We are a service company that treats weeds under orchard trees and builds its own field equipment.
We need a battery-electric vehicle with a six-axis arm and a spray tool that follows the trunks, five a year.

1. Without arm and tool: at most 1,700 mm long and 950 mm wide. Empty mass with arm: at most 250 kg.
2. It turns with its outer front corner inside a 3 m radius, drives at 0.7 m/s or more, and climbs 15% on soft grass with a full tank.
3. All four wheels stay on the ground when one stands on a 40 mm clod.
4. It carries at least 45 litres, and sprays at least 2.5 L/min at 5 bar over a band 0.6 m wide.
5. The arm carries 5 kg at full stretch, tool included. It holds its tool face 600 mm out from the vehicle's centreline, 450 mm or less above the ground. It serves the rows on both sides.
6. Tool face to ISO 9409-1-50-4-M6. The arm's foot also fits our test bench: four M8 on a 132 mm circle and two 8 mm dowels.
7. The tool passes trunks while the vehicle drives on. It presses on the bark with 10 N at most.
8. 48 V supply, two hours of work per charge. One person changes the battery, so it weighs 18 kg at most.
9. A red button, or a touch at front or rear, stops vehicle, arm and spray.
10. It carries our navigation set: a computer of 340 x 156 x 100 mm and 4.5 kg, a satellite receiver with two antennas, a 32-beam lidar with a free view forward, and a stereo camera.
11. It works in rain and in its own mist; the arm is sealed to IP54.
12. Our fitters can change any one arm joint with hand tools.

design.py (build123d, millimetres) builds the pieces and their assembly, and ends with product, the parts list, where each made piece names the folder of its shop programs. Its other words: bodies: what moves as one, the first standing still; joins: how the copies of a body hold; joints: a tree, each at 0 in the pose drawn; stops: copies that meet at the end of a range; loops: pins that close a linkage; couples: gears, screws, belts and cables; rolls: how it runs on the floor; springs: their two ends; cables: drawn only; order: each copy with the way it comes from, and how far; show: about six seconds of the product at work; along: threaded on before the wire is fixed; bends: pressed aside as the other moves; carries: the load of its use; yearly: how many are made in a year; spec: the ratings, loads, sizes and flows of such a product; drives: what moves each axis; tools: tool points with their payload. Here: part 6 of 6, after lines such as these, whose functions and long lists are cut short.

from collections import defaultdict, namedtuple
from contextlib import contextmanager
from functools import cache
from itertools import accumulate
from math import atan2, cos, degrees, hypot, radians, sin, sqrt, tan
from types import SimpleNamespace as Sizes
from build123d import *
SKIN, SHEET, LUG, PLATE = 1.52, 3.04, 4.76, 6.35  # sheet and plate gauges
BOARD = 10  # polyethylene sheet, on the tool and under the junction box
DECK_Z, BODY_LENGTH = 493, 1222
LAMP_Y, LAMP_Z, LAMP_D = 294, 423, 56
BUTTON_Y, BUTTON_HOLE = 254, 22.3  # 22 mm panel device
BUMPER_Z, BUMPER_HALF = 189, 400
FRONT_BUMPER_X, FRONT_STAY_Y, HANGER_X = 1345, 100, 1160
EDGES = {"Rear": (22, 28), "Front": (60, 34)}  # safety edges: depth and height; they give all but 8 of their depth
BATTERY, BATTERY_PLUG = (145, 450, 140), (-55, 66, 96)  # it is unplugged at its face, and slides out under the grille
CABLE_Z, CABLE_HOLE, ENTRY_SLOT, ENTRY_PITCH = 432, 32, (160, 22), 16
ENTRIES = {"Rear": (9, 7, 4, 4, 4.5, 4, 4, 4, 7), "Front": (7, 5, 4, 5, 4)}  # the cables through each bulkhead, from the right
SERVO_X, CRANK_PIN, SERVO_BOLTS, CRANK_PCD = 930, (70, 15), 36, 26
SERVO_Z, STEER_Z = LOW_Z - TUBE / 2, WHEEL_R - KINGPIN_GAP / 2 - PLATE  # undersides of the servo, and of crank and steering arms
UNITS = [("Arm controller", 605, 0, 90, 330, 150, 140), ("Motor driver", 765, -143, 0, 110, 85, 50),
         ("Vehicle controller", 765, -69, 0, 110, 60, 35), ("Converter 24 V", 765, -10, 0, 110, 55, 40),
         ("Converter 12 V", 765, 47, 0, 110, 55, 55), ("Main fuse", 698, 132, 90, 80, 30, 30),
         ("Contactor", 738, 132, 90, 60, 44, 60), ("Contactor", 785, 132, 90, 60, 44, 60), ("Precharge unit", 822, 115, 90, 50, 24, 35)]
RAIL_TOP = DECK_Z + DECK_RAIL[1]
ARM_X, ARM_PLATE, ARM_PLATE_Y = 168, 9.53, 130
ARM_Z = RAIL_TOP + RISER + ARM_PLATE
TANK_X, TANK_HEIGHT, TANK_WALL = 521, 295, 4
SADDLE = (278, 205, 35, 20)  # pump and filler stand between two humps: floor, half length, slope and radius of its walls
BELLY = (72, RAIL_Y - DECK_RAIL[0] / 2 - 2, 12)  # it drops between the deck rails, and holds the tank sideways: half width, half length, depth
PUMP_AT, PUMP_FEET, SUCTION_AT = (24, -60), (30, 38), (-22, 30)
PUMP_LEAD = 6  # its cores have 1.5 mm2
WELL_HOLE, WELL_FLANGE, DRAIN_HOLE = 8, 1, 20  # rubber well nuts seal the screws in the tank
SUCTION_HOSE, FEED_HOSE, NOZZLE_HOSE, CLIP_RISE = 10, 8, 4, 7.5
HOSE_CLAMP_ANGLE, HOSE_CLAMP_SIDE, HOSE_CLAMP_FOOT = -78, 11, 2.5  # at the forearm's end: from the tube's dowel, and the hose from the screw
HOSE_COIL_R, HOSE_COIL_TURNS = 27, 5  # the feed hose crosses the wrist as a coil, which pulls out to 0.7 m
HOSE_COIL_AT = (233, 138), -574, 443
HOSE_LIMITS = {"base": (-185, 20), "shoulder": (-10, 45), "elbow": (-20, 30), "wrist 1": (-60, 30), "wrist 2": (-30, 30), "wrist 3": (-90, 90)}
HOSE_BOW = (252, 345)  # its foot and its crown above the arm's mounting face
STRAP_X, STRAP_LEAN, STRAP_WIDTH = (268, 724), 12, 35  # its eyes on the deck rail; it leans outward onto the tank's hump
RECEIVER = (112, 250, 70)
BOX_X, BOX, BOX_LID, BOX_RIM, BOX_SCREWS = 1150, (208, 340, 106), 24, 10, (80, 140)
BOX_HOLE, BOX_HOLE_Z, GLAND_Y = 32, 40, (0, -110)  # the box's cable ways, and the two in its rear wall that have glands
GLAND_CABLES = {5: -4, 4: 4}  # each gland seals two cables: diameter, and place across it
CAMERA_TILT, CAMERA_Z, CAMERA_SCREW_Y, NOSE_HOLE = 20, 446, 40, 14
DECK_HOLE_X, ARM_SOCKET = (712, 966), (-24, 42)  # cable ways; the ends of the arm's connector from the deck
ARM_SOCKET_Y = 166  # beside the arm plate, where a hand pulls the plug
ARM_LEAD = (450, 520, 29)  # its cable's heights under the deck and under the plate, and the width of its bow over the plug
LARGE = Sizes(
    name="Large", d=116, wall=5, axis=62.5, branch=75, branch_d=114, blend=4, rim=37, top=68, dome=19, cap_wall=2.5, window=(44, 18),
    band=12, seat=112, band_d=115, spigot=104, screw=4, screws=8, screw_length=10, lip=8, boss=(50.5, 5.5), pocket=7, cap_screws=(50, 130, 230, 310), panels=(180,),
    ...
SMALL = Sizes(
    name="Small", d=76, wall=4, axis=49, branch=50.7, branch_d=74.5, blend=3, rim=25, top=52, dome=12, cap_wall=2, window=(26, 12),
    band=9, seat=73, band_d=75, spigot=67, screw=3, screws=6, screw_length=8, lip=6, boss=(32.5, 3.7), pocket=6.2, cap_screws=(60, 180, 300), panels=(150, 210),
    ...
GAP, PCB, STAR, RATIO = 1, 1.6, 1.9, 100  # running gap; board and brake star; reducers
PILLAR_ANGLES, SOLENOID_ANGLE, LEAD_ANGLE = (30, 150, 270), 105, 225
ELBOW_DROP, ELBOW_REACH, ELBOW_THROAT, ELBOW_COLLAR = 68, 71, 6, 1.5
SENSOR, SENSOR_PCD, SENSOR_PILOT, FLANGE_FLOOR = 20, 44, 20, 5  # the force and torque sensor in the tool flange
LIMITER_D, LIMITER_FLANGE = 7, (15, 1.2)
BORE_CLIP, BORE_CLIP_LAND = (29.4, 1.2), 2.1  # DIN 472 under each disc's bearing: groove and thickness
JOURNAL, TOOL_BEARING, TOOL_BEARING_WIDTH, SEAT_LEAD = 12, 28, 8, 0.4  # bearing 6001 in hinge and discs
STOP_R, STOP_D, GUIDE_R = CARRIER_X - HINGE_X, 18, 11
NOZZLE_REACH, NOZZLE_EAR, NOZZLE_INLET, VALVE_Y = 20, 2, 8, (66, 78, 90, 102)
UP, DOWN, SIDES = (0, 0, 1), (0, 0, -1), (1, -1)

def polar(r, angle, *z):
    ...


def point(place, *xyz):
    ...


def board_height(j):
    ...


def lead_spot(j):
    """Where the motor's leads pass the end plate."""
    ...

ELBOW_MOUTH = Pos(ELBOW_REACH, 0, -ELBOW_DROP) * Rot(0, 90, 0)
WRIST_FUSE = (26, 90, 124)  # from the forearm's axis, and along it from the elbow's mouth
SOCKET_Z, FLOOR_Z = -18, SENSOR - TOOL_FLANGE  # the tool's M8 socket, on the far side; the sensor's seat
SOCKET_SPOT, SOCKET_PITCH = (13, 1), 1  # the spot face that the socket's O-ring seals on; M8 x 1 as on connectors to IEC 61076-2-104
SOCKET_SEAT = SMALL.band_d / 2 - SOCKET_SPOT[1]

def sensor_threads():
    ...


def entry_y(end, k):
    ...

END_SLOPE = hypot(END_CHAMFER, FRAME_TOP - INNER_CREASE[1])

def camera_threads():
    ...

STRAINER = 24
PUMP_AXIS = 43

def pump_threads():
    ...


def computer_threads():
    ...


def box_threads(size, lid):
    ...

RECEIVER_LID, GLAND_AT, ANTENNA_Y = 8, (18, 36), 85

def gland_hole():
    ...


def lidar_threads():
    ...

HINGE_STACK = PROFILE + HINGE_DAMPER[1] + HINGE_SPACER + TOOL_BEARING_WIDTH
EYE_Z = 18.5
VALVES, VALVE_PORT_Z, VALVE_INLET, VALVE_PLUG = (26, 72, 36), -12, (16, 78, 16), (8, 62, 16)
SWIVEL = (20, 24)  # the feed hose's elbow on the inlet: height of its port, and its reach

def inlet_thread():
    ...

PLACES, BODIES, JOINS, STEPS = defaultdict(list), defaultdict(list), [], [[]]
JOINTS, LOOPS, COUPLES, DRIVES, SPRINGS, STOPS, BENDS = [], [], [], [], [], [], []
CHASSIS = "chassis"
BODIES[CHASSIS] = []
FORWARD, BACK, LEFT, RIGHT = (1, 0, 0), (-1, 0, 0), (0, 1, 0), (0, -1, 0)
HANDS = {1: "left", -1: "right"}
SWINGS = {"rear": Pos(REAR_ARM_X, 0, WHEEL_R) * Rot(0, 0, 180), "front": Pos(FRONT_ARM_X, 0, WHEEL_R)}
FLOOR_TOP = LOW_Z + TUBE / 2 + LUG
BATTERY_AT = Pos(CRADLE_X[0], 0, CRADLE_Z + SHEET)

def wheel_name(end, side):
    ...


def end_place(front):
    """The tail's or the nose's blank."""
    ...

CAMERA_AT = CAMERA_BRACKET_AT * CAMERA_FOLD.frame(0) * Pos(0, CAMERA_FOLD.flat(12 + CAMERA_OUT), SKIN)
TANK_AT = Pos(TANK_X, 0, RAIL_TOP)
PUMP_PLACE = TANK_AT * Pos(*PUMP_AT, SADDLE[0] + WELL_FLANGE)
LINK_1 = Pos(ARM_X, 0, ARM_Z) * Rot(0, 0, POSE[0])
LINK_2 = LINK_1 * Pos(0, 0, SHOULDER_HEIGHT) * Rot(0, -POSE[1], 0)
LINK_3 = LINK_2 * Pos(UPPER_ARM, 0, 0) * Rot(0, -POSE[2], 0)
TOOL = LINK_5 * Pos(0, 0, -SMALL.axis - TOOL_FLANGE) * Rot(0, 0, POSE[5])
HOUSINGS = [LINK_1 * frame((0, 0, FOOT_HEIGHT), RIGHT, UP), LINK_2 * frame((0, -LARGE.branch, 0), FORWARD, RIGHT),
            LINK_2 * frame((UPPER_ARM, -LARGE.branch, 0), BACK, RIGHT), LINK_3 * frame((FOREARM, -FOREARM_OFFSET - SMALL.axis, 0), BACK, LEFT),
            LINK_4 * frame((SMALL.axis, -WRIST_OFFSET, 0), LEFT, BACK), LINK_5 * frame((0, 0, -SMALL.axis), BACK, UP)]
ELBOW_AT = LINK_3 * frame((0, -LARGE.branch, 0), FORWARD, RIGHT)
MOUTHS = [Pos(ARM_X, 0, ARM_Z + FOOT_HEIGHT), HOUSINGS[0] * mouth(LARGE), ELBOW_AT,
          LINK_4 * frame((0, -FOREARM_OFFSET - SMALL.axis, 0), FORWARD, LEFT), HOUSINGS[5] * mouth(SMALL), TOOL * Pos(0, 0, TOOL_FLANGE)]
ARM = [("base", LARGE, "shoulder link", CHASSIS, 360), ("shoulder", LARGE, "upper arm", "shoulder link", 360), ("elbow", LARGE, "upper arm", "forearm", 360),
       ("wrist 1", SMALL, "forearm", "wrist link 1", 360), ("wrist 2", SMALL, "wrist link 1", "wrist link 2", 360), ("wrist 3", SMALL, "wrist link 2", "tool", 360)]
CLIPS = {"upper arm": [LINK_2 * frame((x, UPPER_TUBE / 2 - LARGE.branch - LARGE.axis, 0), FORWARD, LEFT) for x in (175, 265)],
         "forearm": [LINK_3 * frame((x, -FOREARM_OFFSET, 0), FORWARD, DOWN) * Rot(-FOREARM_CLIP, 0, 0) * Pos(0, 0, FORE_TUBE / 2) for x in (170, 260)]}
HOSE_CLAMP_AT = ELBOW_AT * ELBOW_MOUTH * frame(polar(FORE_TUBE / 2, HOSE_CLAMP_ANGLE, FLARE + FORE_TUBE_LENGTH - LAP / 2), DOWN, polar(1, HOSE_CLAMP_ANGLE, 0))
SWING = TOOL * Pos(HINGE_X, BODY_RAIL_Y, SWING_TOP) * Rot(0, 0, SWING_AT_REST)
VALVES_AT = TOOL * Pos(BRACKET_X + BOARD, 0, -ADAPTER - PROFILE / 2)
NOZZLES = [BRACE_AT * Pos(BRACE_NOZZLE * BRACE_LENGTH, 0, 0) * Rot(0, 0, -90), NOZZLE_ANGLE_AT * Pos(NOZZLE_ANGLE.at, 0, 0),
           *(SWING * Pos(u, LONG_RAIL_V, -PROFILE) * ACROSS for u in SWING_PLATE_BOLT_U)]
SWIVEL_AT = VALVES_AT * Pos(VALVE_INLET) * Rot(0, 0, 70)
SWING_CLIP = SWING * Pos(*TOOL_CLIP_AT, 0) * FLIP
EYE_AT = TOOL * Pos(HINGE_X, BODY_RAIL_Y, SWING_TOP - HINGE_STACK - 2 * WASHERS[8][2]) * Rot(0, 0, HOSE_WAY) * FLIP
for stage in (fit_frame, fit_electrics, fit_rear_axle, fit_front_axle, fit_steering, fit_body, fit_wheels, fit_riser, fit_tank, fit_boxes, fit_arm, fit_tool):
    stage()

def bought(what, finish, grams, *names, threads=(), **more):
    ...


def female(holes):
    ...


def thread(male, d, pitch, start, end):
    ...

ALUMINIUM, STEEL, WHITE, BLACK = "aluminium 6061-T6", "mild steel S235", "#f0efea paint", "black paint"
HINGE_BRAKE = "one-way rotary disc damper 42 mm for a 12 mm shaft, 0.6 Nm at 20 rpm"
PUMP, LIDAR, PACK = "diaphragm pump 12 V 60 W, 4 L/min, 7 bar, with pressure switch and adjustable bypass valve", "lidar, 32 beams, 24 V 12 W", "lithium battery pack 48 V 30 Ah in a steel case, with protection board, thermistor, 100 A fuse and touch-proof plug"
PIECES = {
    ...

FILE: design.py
    **bought("self-resetting fuse 60 V 4 A in a line housing", "black plastic", 8, "Wrist fuse"),
    **bought("DC converter 48 V to 24 V 12 W, short-circuit-proof", "black plastic", 5, "Tool converter"),
    **bought("six-axis force and torque sensor 63 mm, 24 V 1 W, with CAN and an ISO 9409-1-50-4-M6 face", "aluminium", 170, "Force sensor", threads=female(sensor_threads())),
    **bought("fuse block 58 V with separate ways: 80 A for the drives, 10 A for the controls, 10 A for the pump, 2 A for the lamps", "black plastic", 90, "Main fuse"),
    **bought("round LED tail lamp 56 mm, 12 V 2 W", "#7a1d12 plastic", 45, "Tail lamp", threads=[thread(True, 10, 1.5, 0, -16)]),
    **bought("emergency stop button 22 mm, two normally closed contacts", "#d01820 plastic", 60, "Stop button", threads=[thread(True, 22, 1, 0, -14)]),
    **bought("rotary master switch 22 mm, 48 V 10 A", "black plastic", 60, "Master switch", threads=[thread(True, 22, 1, 0, -14)]),
    **bought("ring nut M22 x 1", "black plastic", 3, "Ring nut", threads=[thread(False, 22, 1, 0, 5)]),
    **bought("stereo camera 120 mm base, USB 5 V 2 W", "black plastic", 230, "Stereo camera", threads=female(camera_threads())),
    **bought("T-slot nut M6, slot 10", "zinc steel", 12, "T-nut", threads=[thread(False, 6, 1, 2, -5.4)]),
    **bought("corner bracket 40 series", "aluminium", 40, "Corner bracket"),
    **bought("corner bracket 20 series, 28 x 28 x 20", "aluminium", 12, "Nozzle bracket"),
    **bought("tank neck ring 120 mm", "white plastic", 90, "Filler neck", threads=[thread(True, 120, 6, 26, 6)]),
    **bought("vented tank cap 120 mm", "#dcdcd8 plastic", 130, "Filler cap", threads=[thread(False, 120, 6, -14, 0)]),
    **bought("flat gasket 110 x 124, EPDM", "black rubber", 4, "Filler gasket", material="rubber EPDM"),
    **bought("weighted suction strainer, 50 mesh", "stainless steel", 60, "Strainer"),
    **bought("valve terminal, four normally closed solenoid valves 24 V 2 W, 10 bar, with CAN input and push-in outlets", "black plastic", 160, "Valve terminal", threads=female(inlet_thread())),
    **bought(f"swivel elbow M10 x 1 with a union nut for {FEED_HOSE} mm hose, 10 bar", "stainless steel", 25, "Hose swivel", threads=[thread(True, 10, 1, 0, -7)]),
    **bought(f"saddle clamp for {FEED_HOSE} mm hose, with a rubber liner", "black plastic", 3, "Hose clamp"),
    **bought("flat-fan nozzle 60 degrees, 0.75 L/min at 5 bar, in a holder with an anti-drip check valve", "black plastic", 8, "Nozzle"),
    **bought("self-adhesive hose clip 9 mm", "clear", 1.5, "Upper arm clip", "Forearm clip"),
    **bought("screw-on hose clip 9 mm, for M4", "clear", 1.5, "Tool clip"),
    **bought(f"knurled compression limiter for M5, {LIMITER_D} x {BOARD}, with a {LIMITER_FLANGE[0]} mm flange", "stainless steel", 2.5, "Limiter", material="stainless steel 303"),
    **bought("drain plug 20 mm", "#ecebe2 plastic", 10, "Drain plug", material="rubber EPDM"),
    **bought(f"ratchet strap {STRAP_WIDTH} mm with eyelets", "black fabric", 340, "Strap", "Left strap", material="fabric"),
    **bought(PUMP, BLACK, 1300, "Pump", threads=female(pump_threads())),
    **bought(PUMP, "#6f6e72 plastic", 350, "Pump head"),
    **bought("fanless computer 24 V 60 W", "aluminium", 4500, "Computer", threads=female(computer_threads())),
    **bought("enclosure 250 x 112 x 70, base", "#d8d2c2 plastic", 290, "Receiver box",
             threads=female(box_threads(RECEIVER, RECEIVER_LID) + gland_hole())),
    **bought("enclosure 250 x 112 x 70, lid", "#7d7f8c plastic", 110, "Receiver lid"),
    **bought("dual-antenna RTK satellite receiver 12 V 3 W", "grey paint", 150, "Satellite receiver"),
    **bought("nine-axis inertial unit 5 V", "orange paint", 50, "Inertial unit"),
    **bought("satellite antenna with M10 stud", "black plastic", 110, "Antenna", threads=[thread(True, 10, 1.5, 0, -16)]),
    **bought("junction box 340 x 208 x 106 IP65, base", "#eeedf2 plastic", 620, "Junction box", threads=female(box_threads(BOX, BOX_LID))),
    **bought("junction box 340 x 208 x 106 IP65, lid", "#eeedf2 plastic", 330, "Junction lid"),
    **bought("stepped blind grommet 32", "#eeedf2 plastic", 6, "Blind grommet", material="TPE"),
    **bought("filter fan 60 mm with splash hood, IP55, 12 V 3 W, 14 m3/h through both filters", "#eeedf2 plastic", 110, "Filter fan"),
    **bought("outlet filter 60 mm with splash hood, IP55", "#eeedf2 plastic", 55, "Vent filter"),
    **bought("cable gland M32 x 1.5, IP68, with a seal for two cables of 5 and 4 mm", "black plastic", 28, "Twin gland", threads=[thread(True, BOX_HOLE, 1.5, 0, -11)]),
    **bought("lock nut M32 x 1.5 for a cable gland", "black plastic", 5, "Gland nut", threads=[thread(False, BOX_HOLE, 1.5, 0, 6)]),
    **bought(f"stepped grommet 32 for a {PUMP_LEAD} mm cable", "black rubber", 6, "Sealing grommet", material="rubber EPDM"),
    **bought(f"open grommet for a {CABLE_HOLE} mm hole", "black rubber", 2, "Open grommet", material="rubber EPDM"),
    **bought(f"open grommet for a {NOSE_HOLE} mm hole", "black rubber", 0.6, "Small grommet", material="rubber EPDM"),
    **bought("vision computer with graphics processor, 64 GB, 24 V 40 W", "dark grey paint", 870, "Vision computer"),
    **bought("5G router 12 V 10 W", "grey paint", 350, "Router"),
    **bought(LIDAR, "aluminium", 500, "Lidar base", threads=female(lidar_threads())),
    **bought(LIDAR, "black plastic", 420, "Lidar head"),
    **bought(LIDAR, "aluminium", 80, "Lidar cap"),
    **bought("panel socket M8 x 1 with O-ring, IP67, eight pins, 30 V 1.5 A", "steel", 5, "Tool socket", threads=[thread(True, 8, SOCKET_PITCH, 0, -8)]),
    **bought("bonded sealing washer for M3, stainless ring with an EPDM lip", "stainless steel", 0.1, "Sealing washer"),
    **bought(f"circlip for bores DIN 472 {TOOL_BEARING} x {BORE_CLIP[1]}, stainless", "stainless steel", 1.8, "Bore circlip", material="stainless spring steel 301", flexible=True),
    **bought("elastic latex strap 10 x 2 with two eyes, 75 mm free", "white rubber", 5, "Elastic strap", material="rubber NR"),
    **bought(f"rubber stop {STOP_D} x 9 on a 10 mm steel core", "black rubber", 6, "Rubber stop"),
    **bought(HINGE_BRAKE, "black plastic", 40, "Hinge damper"),
    **bought(HINGE_BRAKE, "steel", 12, "Damper rotor"),
    **bought("eye nut DIN 582 M8", "stainless steel", 45, "Eye nut", threads=[thread(False, 8, 1.25, 0, 8.5)]),
    **bought("large washer ISO 7093 M5", "stainless steel", 1.4, "Rail washer"),
    **bought("large washer ISO 7093 M6", "stainless steel", 2.8, "Board washer"),
    **bought("washer 8.4 x 20 x 2", "stainless steel", 4, "Hinge washer"),
    **bought("washer 5.3 x 24 x 1.2", "zinc steel", 4, "Strap washer"),
    **{name: {"bought": name.lower(), "finish": "zinc steel", "material": STEEL} for name in PLACES if name.startswith("Spacer")},
}


# ================================================================ cables
def run(body, at, *spots):
    return [(body, Vector(point(at, *spot))) for spot in spots]


def fixed(*spots):
    return run(CHASSIS, Location(), *spots)


def cable(d, colour, stops, bend=6):
    """Follows the stops, round each corner at up to that many diameters."""
    legs = [b - a for (_, a), (_, b) in zip(stops, stops[1:])]
    ways = [leg.normalized() for leg in legs]
    turns = [0, *(tan(radians(a.get_angle(b)) / 2) for a, b in zip(ways, ways[1:])), 0]
    through = [(*stops[0], ways[0])]
    for k, (body, at) in enumerate(stops[1:-1]):
        reach = turns[k + 1] * min([bend * d] + [0.999 * legs[i].length / (turns[i] + turns[i + 1] + 1e-9) for i in (k, k + 1)])
        through += [(body, at - ways[k] * reach, ways[k]), (body, at + ways[k + 1] * reach, ways[k + 1])]
    through.append((*stops[-1], ways[-1]))
    kept = [a for a, b in zip(through, through[1:]) if (b[1] - a[1]).length > 0.5] + through[-1:]
    return {"d": d, "finish": colour if colour == "clear" else colour + " rubber", "through": [[body, [round(v, 2) for v in at], [round(v, 4) for v in way]] for body, at, way in kept]}


def socket(name, along, level, copy=0):
    """From a unit's socket straight up to a level."""
    _, x, y, turn, _, _, high = [unit for unit in UNITS if unit[0] == name][copy]
    dx, dy = polar(along, turn)
    return fixed((x + dx, y + dy, FLOOR_TOP + high + 10), (x + dx, y + dy, level))


def link(d, colour, first, second, level):
    """Each end is a unit, a place along its socket, and perhaps which copy."""
    start, end = (socket(name, along, level, *copy) for name, along, *copy in (first, second))
    return cable(d, colour, start + end[::-1])


def aft(k, colour, unit, along, onward):
    """From a socket out through the rear bulkhead's entry k."""
    y = entry_y("Rear", k)
    return cable(ENTRIES["Rear"][k], colour, socket(unit, along, CABLE_Z) + fixed((640, y, CABLE_Z), (470, y, CABLE_Z)) + onward)


def ahead(k, colour, unit, along, onward):
    y = entry_y("Front", k)
    return cable(ENTRIES["Front"][k], colour, socket(unit, along, CABLE_Z - 40) + fixed((815, y, CABLE_Z), (880, y, CABLE_Z)) + onward, 4)


def to_tail(y, side):
    """On to the terminals of the master switch or the stop button."""
    x, wide, z = point(end_place(False) * Pos(side * BUTTON_Y, END_SLOPE / 2 - 1, SKIN), 0, 0, -24)
    return fixed((130, y, CABLE_Z), (x, side * 110, CABLE_Z + 8), (x, side * 190, z), (x, wide - side * 10, z))


def through_gland(k, d, start, end):
    """Straight through its hole in one of the junction box's glands, from one x to the other."""
    return fixed(*((x, GLAND_Y[k] + GLAND_CABLES[d], RAIL_TOP + BOARD + BOX_HOLE_Z) for x in (start, end)))


def vehicle_cables():
    (_, front), edge, low = DECK_HOLE_X, FRONT_BUMPER_X + 25, BUMPER_Z - EDGES["Front"][1] / 2
    lamp = [fixed((38, s * LAMP_Y, LAMP_Z), (16, s * LAMP_Y, LAMP_Z)) for s in SIDES]
    # The pack's leads come over its top, with slack to pull the plug
    plug = [run(CHASSIS, BATTERY_AT, (220, y, 165), (-14, y, 165), (-14, y, BATTERY_PLUG[2])) for y in (BATTERY_PLUG[0] + 10, BATTERY_PLUG[0] - 10)]
    return [
        aft(8, "black", "Main fuse", -20, plug[0]), aft(1, "black", "Motor driver", -32, plug[1]),
        link(7, "red", ("Main fuse", 22), ("Contactor", -14), 385), link(7, "red", ("Contactor", 14), ("Contactor", -14, 1), 385),
        link(7, "red", ("Contactor", 14, 1), ("Motor driver", 32), 405),
        link(7, "red", ("Contactor", 6, 1), ("Arm controller", 100), 465), link(7, "black", ("Motor driver", -22), ("Arm controller", -100), 465),
        link(3, "red", ("Contactor", 6), ("Precharge unit", -14), 372), link(3, "red", ("Precharge unit", 14), ("Contactor", 0, 1), 366),
        aft(5, "red", "Main fuse", 10, to_tail(16, 1)), aft(6, "red", "Converter 24 V", -32, to_tail(32, 1)),
        link(4, "black", ("Motor driver", -12), ("Converter 24 V", -22), 372), link(5, "black", ("Converter 24 V", -10), ("Converter 12 V", -25), 360),
        link(4, "black", ("Converter 24 V", 2), ("Vehicle controller", 0), 350),
        link(7, "black", ("Converter 12 V", 10), ("Main fuse", -9), 364), link(PUMP_LEAD, "black", ("Main fuse", 2), ("Vehicle controller", 8), 418),
        link(4, "black", ("Vehicle controller", 13), ("Contactor", -5), 378), link(4, "black", ("Vehicle controller", 17), ("Contactor", -6, 1), 392),
        link(3, "black", ("Vehicle controller", 3.5), ("Precharge unit", 0), 380), link(4, "grey", ("Vehicle controller", -7), ("Motor driver", 0), 358),
        link(4, "grey", ("Vehicle controller", -33), ("Arm controller", -80), 455), link(4, "red", ("Converter 24 V", 8), ("Arm controller", -60), 447),
        aft(2, "yellow", "Vehicle controller", -27, to_tail(-32, -1)),
        aft(7, "yellow", "Vehicle controller", -21, fixed((220, 100, CABLE_Z), (220, 100, 160), (-73, 100, 160), (-73, 100, 175))),
        ahead(4, "yellow", "Vehicle controller", 22, fixed((1195, 40, CABLE_Z), (1195, 40, low - 15), (edge, 40, low - 15), (edge, 40, low))),
        aft(3, "black", "Vehicle controller", -14, fixed((38, -16, LAMP_Z - 8)) + lamp[1]), cable(4, "black", lamp[0][::-1] + lamp[1]),
        aft(0, "orange", "Motor driver", 12, fixed((384, -64, CABLE_Z)) + run("rear axle", Location(), (345, -50, 385), (384, -40, 360), (384, -40, 325))),
        ahead(0, "orange", "Motor driver", 22, fixed((SERVO_X, -20, CABLE_Z), (SERVO_X, -20, SERVO_Z + 130))),
        ahead(1, "black", "Converter 24 V", 14, fixed((front, -6, CABLE_Z), (front, -6, 540), (940, -6, 540))),
        ahead(2, "grey", "Vehicle controller", 29, fixed((front - 7, 0, CABLE_Z), (front - 7, 0, 555), (940, 0, 555))),
        ahead(3, "black", "Converter 24 V", 26, fixed((front + 7, GLAND_CABLES[5], CABLE_Z)) + through_gland(0, 5, front + 7, 1070) + fixed((1085, -20, 558), (1105, -20, 558))),
        cable(4, "black", run(CHASSIS, CAMERA_AT, (0, -21, 15), (0, -34, 15)) + fixed((1238, 0, 504), (1160, 0, CABLE_Z), (front + 4, GLAND_CABLES[4], CABLE_Z))
              + through_gland(0, 4, front + 4, 1070) + fixed((1085, -10, 570), (1105, -10, 570))),
        cable(PUMP_LEAD, "black", socket("Vehicle controller", 36, 440) + fixed((712, 0, 440), (712, 0, 560), (690, -40, 700)) + run(CHASSIS, PUMP_PLACE, (145, 0, PUMP_AXIS), (105, 0, PUMP_AXIS))),
    ]


def deck_cables():
    return [
        cable(5, "black", fixed((1104, 0, 658), (1068, 0, 660), (1030, -50, 630), (1018, -125, 608), (1050, -200, 582), (1058, -240, 545), (1005, -232, 514), (975, -135, 520), (940, -125, 530)), 20),
        cable(5, "red", fixed((940, -40, 580), (968, -40, 580), (972, -55, 664), (1018, -85, 662), (1030, -125, 604), (980, -160, 552)) + through_gland(1, 5, 980, 1105), 20),
        cable(4, "black", fixed((890, -15, 626), (890, -45, 626), (890, -80, 647), (880, -100, 647), (880, -148, 647), (880, -170, 647), (925, -182, 612), (955, -160, 590))
              + through_gland(1, 4, 985, 1080) + fixed((1080, -60, 537), (1080, 38, 537)), 20),
        cable(3, "grey", fixed((1080, -20, 537), (1080, 10, 537), (1115, 10, 542), (1115, 27, 542))),  # its data pairs branch off to the router
        cable(3, "red", fixed((1105, -40, 529), (1068, -40, 529), (1068, 38, 529))), cable(3, "red", fixed((1070, 80, 543), (1070, 80, 557), (1094, 80, 557))),
        cable(3, "grey", fixed((850, -50, 636), (850, -50, 660), (875, 20, 660), (875, 20, 642))),
        cable(2.5, "black", fixed((852, ANTENNA_Y, 665), (852, ANTENNA_Y, 628), (852, 75, 628))),
        cable(2.5, "black", fixed((852, -ANTENNA_Y, 665), (835, -ANTENNA_Y, 652), (835, 0, 652), (835, 0, 642))),
        cable(4, "grey", fixed((1160, -5, 580), (1160, 50, 580), (1160, 50, 565))),
        cable(2.5, "red", fixed((BOX_X + 28, 123, 560), (BOX_X + 28, 143, 560))),
    ]


PLUG = 7.1  # a board's header; its plug stands 15.6 high, where the bundle has parted into wires of 1.4


def through_tube(n):
    """From the hub, up the hollow shaft and over to the socket on top of the board."""
    (_, j, case, output, _), top = ARM[n], board_height(ARM[n][1]) + PCB + PLUG
    crown = top + j.socket[0] / 2
    return run(output, HOUSINGS[n], (0, 0, 0)) + run(case, HOUSINGS[n], (0, 0, crown), (-j.socket[0], 0, crown), (-j.socket[0], 0, top))


def through_branch(n):
    """From the socket under the board, through the window, to the branch's axis."""
    (_, j, case, _, _), low = ARM[n], board_height(ARM[n][1]) - PLUG
    return run(case, HOUSINGS[n], (j.socket[1], 0, low), (j.socket[1], 0, low - 1.3 * j.cable), (j.d / 2, 0, j.axis + 1))


def joint_leads(n):
    """Motor and brake to the underside of the board."""
    (_, j, case, _, _), at = ARM[n], HOUSINGS[n]
    beside, plug, high, low = polar(j.socket[1], LEAD_ANGLE - 20), polar(j.socket[1], LEAD_ANGLE), j.star[2] - 2, j.plate + 2
    motor = [(*lead_spot(j), j.stator[2]), (*lead_spot(j), high), (*beside, high), (*beside, low), (*plug, low), (*plug, board_height(j) - j.motor_plug)]
    brake = [polar(j.solenoid[0] + j.solenoid[1] / 2 - 0.3, SOLENOID_ANGLE, j.plate + 3), *(polar(j.socket[1] + 3, SOLENOID_ANGLE, z) for z in (j.plate + 3, board_height(j) - PLUG))]
    return [cable(j.wire, "black", run(case, at, *motor), 3.1), cable(1.4, "red", run(case, at, *brake), 3.1)]

def arm_cables():  # loose fine-strand wires, which bear a joint's twist, drawn as one cable
    (x, start, end), forearm = WRIST_FUSE, ELBOW_AT * ELBOW_MOUTH
    converter, inlet = -SENSOR_PCD / 2 + 6, FLOOR_Z + FLANGE_FLOOR + 4
    (below, above, bow), (low, high), y = ARM_LEAD, (DECK_Z + z for z in ARM_SOCKET), ARM_SOCKET_Y
    to_socket, from_plug = [(0, CABLE_Z), (40, below), (y, below), (y, low)], [(y, high), (y, high + bow / 2), (y - bow, high + bow / 2), (y - bow, above), (0, above)]
    spans = [
        (LARGE, socket("Arm controller", 0, 460) + fixed((570, 0, 460), (555, 0, CABLE_Z), *((ARM_X, *spot) for spot in to_socket))),
        (LARGE, fixed(*((ARM_X, *spot) for spot in from_plug)) + through_tube(0)),
        (LARGE, through_branch(0) + through_tube(1)),
        (LARGE, through_branch(1) + through_branch(2)[::-1]),
        (LARGE, through_tube(2)[::-1] + run("forearm", ELBOW_AT, (0, 0, -ELBOW_DROP)) + run("forearm", forearm, (0, 0, 10), (x, 0, start - 20), (x, 0, start))),
        (SMALL, run("forearm", forearm, (x, 0, end), (x, 0, end + 20), (0, 0, end + 90)) + through_branch(3)[::-1]),
        (SMALL, through_tube(3)[::-1] + through_branch(4)[::-1]),
        (SMALL, through_tube(4)[::-1] + through_branch(5)[::-1]),
        (SMALL, through_tube(5)[::-1] + run("tool", MOUTHS[5], (0, 0, inlet), (converter, 0, inlet))),
    ]
    in_flange = [[(converter, 5, SOCKET_Z), (0, 5, SOCKET_Z), (0, SOCKET_SEAT - 8, SOCKET_Z)], [(converter, -5, inlet), (0, -5, inlet), (0, -5, FLOOR_Z + 3)]]
    return ([cable(j.cable, "grey", stops, 3.05) for j, stops in spans] + [lead for n in range(6) for lead in joint_leads(n)]
            + [cable(1.8, "grey", run("tool", MOUTHS[5], *spots), 3.05) for spots in in_flange])


def through_clips(body, before, after):
    first, last = CLIPS[body]
    return run(body, first, (-before, 0, CLIP_RISE)) + run(body, last, (after, 0, CLIP_RISE))


def hose_coil():
    """From the clamp on the forearm, down into the coil under the wrist, and on to the swivel; the coil is wound round its corners."""
    ((start, end), y, z), (high, reach), quarters = HOSE_COIL_AT, SWIVEL, 4 * HOSE_COIL_TURNS
    turns = [Vector(start + (end - start) * k / quarters, y, z) + Vector(0, *polar(sqrt(2) * HOSE_COIL_R, -45 - 90 * k)) for k in range(quarters + 1)]
    return (run("forearm", HOSE_CLAMP_AT, *((x, HOSE_CLAMP_SIDE, CLIP_RISE - 2) for x in (18, -24))) + run("forearm", Location(), *turns)
            + run("tool", SWIVEL_AT, (reach + 20, 0, high), (reach - 12, 0, high)))


def hoses():
    """Strainer, pump, valve terminal, nozzles, and the terminal's lead."""
    deep = VALVES[0]

    def outlet(k, out):
        return run("tool", VALVES_AT, (deep, VALVE_Y[k], VALVE_PORT_Z), (deep + out, VALVE_Y[k], VALVE_PORT_Z))

    def inlet(k, out):
        return run("tool" if k < 2 else "swing arm", NOZZLES[k], (NOZZLE_REACH + 7 + out, 0, NOZZLE_INLET), (NOZZLE_REACH + 7, 0, NOZZLE_INLET))

    def under_hinge(side):
        """Down beside the hinge disc, and through the eye on the hinge's axis, so that the swing leaves its length nearly the same."""
        y, z = 2.2 * side, EYE_Z + 2
        return (run("tool", EYE_AT, (155 + 8 * side, 0, 4), (40, y, z), (-22, y, z))
                + run("swing arm", SWING, (40, -28 + y, -HINGE_STACK - 18), (118, -30 + y, -HINGE_STACK - 6)))

    suction = run(CHASSIS, TANK_AT, (*SUCTION_AT, TANK_WALL - BELLY[2] + STRAINER), (*SUCTION_AT, SADDLE[0] + WELL_FLANGE + PUMP_AXIS)) + run(CHASSIS, PUMP_PLACE, (-46, 54, PUMP_AXIS))
    # Union nuts hold the feed hose at both ends. Its bows over base and elbow, and the coil at the wrist, are longer than HOSE_LIMITS can draw out.
    feed = (run(CHASSIS, PUMP_PLACE, (-46, -54, PUMP_AXIS), (-46, -96, PUMP_AXIS), (-190, -50, PUMP_AXIS + 30))
            + fixed((ARM_X, 0, ARM_Z + HOSE_BOW[1])) + run("shoulder link", LINK_1, (0, 0, HOSE_BOW[0]))
            + run("upper arm", LINK_2, (65, -75, 70)) + through_clips("upper arm", 50, 50) + run("forearm", LINK_3, (-5, -25, -78), (75, 0, -125))
            + through_clips("forearm", 45, 15) + hose_coil())
    branches = [outlet(2, 62) + inlet(0, 24), outlet(3, 42) + inlet(1, 25), outlet(0, 16) + under_hinge(-1) + inlet(2, 34),
                outlet(1, 26) + under_hinge(1) + run("swing arm", SWING_CLIP, (-30, 0, CLIP_RISE), (20, 0, CLIP_RISE)) + inlet(3, 26)]
    lead = run("tool", MOUTHS[5], (0, SOCKET_SEAT + 8, SOCKET_Z), (0, VALVE_PLUG[1], SOCKET_Z)) + run("tool", VALVES_AT, VALVE_PLUG)
    return [cable(SUCTION_HOSE, "clear", suction), cable(FEED_HOSE, "clear", feed, 8), *(cable(NOZZLE_HOSE, "clear", stops) for stops in branches), cable(4, "black", lead)]


# Supply: the 48 V 30 Ah pack, 80 A peak, through its own 100 A fuse and its plug, which isolates the vehicle, to the fuse block (10 mm2 leads).
#   Nothing is above 60 V, so no metal needs an earth.
#   48 V drives, through the 80 A fuse and two contactors in series (10 mm2): motor driver (20 A, 60 A peak) to the transaxle (17 A, 45 A peak;
#     its encoder and brake in the same cable) and the steering servo (3 A, 8 A peak); arm controller (12.5 A) to the six joints.
#   48 V controls, through the 10 A fuse and the master switch (8 A): both converters.
#   24 V, 10 A (7.5 A used), which a stop leaves on: vehicle controller, contactor and precharge coils, the logic of arm controller (20 W) and motor driver,
#     computer (which feeds the lidar), vision computer (and the camera), and the converter in the junction box.
#   12 V in the junction box, 2.5 A (1.4 A used): router, filter fan and satellite receiver, which feeds the inertial unit.
#   12 V in the bay, 30 A, on 2.5 mm2 to the fuse block, and from there through the vehicle controller's outputs: the pump (5 A, 25 A at its start or
#     blocked) behind a 10 A fuse on 1.5 mm2, and the tail lamps behind a 2 A fuse on 0.5 mm2, and nothing else.
# Start: the first contactor closes without load, the precharge unit bridges the second for a second (2.5 A at most), and then that closes.
#   Only capacitors hang on the bus meanwhile: the arm controller switches its 48 V on to the joints afterwards, through its own soft start.
# Stop: the button and both safety edges are normally closed inputs of the vehicle controller's safety relay. Each of its channels holds one
#   contactor, and it resets only if both mirror contacts have closed; when it drops, the drives and the pump lose power, the brakes close and the spray valves shut.
# Speed: the relay's monitor reads the transaxle's encoder. Full and on the level, the vehicle should stop in 44 mm from 0.4 m/s, within the front edge's 52,
#   and in 11 mm from 0.15 m/s, within the rear edge's 14; for a 15% descent both edges are too shallow. Beyond 0.15 m/s backward the relay drops, and beyond
#   0.4 m/s forward unless a safety-rated scanner, which is still to be fitted, reports its field clear.
# Arm: 48 V and CAN run through the socket in the deck and from board to board. The controller shares its 600 W among the joints, so the supply
#   stays under 12.5 A: two wires of 0.5 mm2 and two contacts a pole behind its 15 A fuse, and from the 4 A fuse in the forearm on, one.
#   Each board drives its motor and its brake solenoid, and reads both encoder rings with a chip on each face. Phase currents: large 9.5 A, 13.2 A peak, on two wires
#   and two contacts a phase; small 1.3 A, 2.6 A peak. Holding still, a large motor takes 45 W from the supply.
#   The last board feeds the tool converter, and that gives 24 V, 0.5 A to the force sensor and through the tool socket to the valve terminal.
# Spray: strainer, pump (7 bar at most, its bypass set to 5.5), feed hose (0.5 bar lost), four valves, nozzles (5 bar, 3 L/min in all).
CABLES = vehicle_cables() + deck_cables() + arm_cables() + hoses()
LEVEL_GROUND = {hand + " front swing": 0 for hand in HANDS.values()}

product = {
    "name": "Orchard sprayer",
    "yearly": 5,
    "pieces": PIECES,
    "bodies": dict(BODIES),
    "joins": JOINS,
    "joints": JOINTS,
    "stops": STOPS,
    "loops": LOOPS,
    "bends": BENDS,
    "couples": COUPLES,
    "springs": SPRINGS,
    "drives": DRIVES,
    "tools": [{"on": "Force sensor-1", "at": point(TOOL, 0, 0, 0), "payload_kg": 5, "limits_with_hose": HOSE_LIMITS}],  # the spray tool is part of it; 5 kg at full reach ask about 107 N m of the shoulder
    "rolls": {"along": FORWARD, "driven_by": "rear left wheel",
              "wheels": [[wheel_name(end, s), f"Tyre-{k + 1}"] for k, (end, s) in enumerate((end, s) for end in SWINGS for s in SIDES)]},
    "cables": CABLES,
    "order": STEPS[0],
    "show": [
        {"move": {"base": -14, "shoulder": 4, "elbow": 22, "wrist 1": -26, "wrist 2": 2.5, "wrist 3": 14}, "seconds": 1},
        {"move": {"rear left wheel": 90, "rear right wheel": 90, "tool hinge": 140}, "seconds": 1.2},
        {"move": {"rear left wheel": 150, "rear right wheel": 150, "tool hinge": 0}, "seconds": 0.8},
        {"move": {"base": -180, "shoulder": 35, "elbow": 5, "wrist 1": -40, "wrist 2": 20, "wrist 3": 40, "steering": 22, **LEVEL_GROUND}, "seconds": 2},
        {"move": {"base": 0, "shoulder": 0, "elbow": 0, "wrist 1": 0, "wrist 2": 0, "wrist 3": 0, "steering": 0, **LEVEL_GROUND}, "seconds": 2},
    ],
    "carries": [{"on": ["Tank-1"], "newtons": 560}],  # brim full, about 55 litres
    "spec": {"grams": 180000, "volts": 48, "loads": [{"in": "Tank-1", "bar": 0.03}]},
}
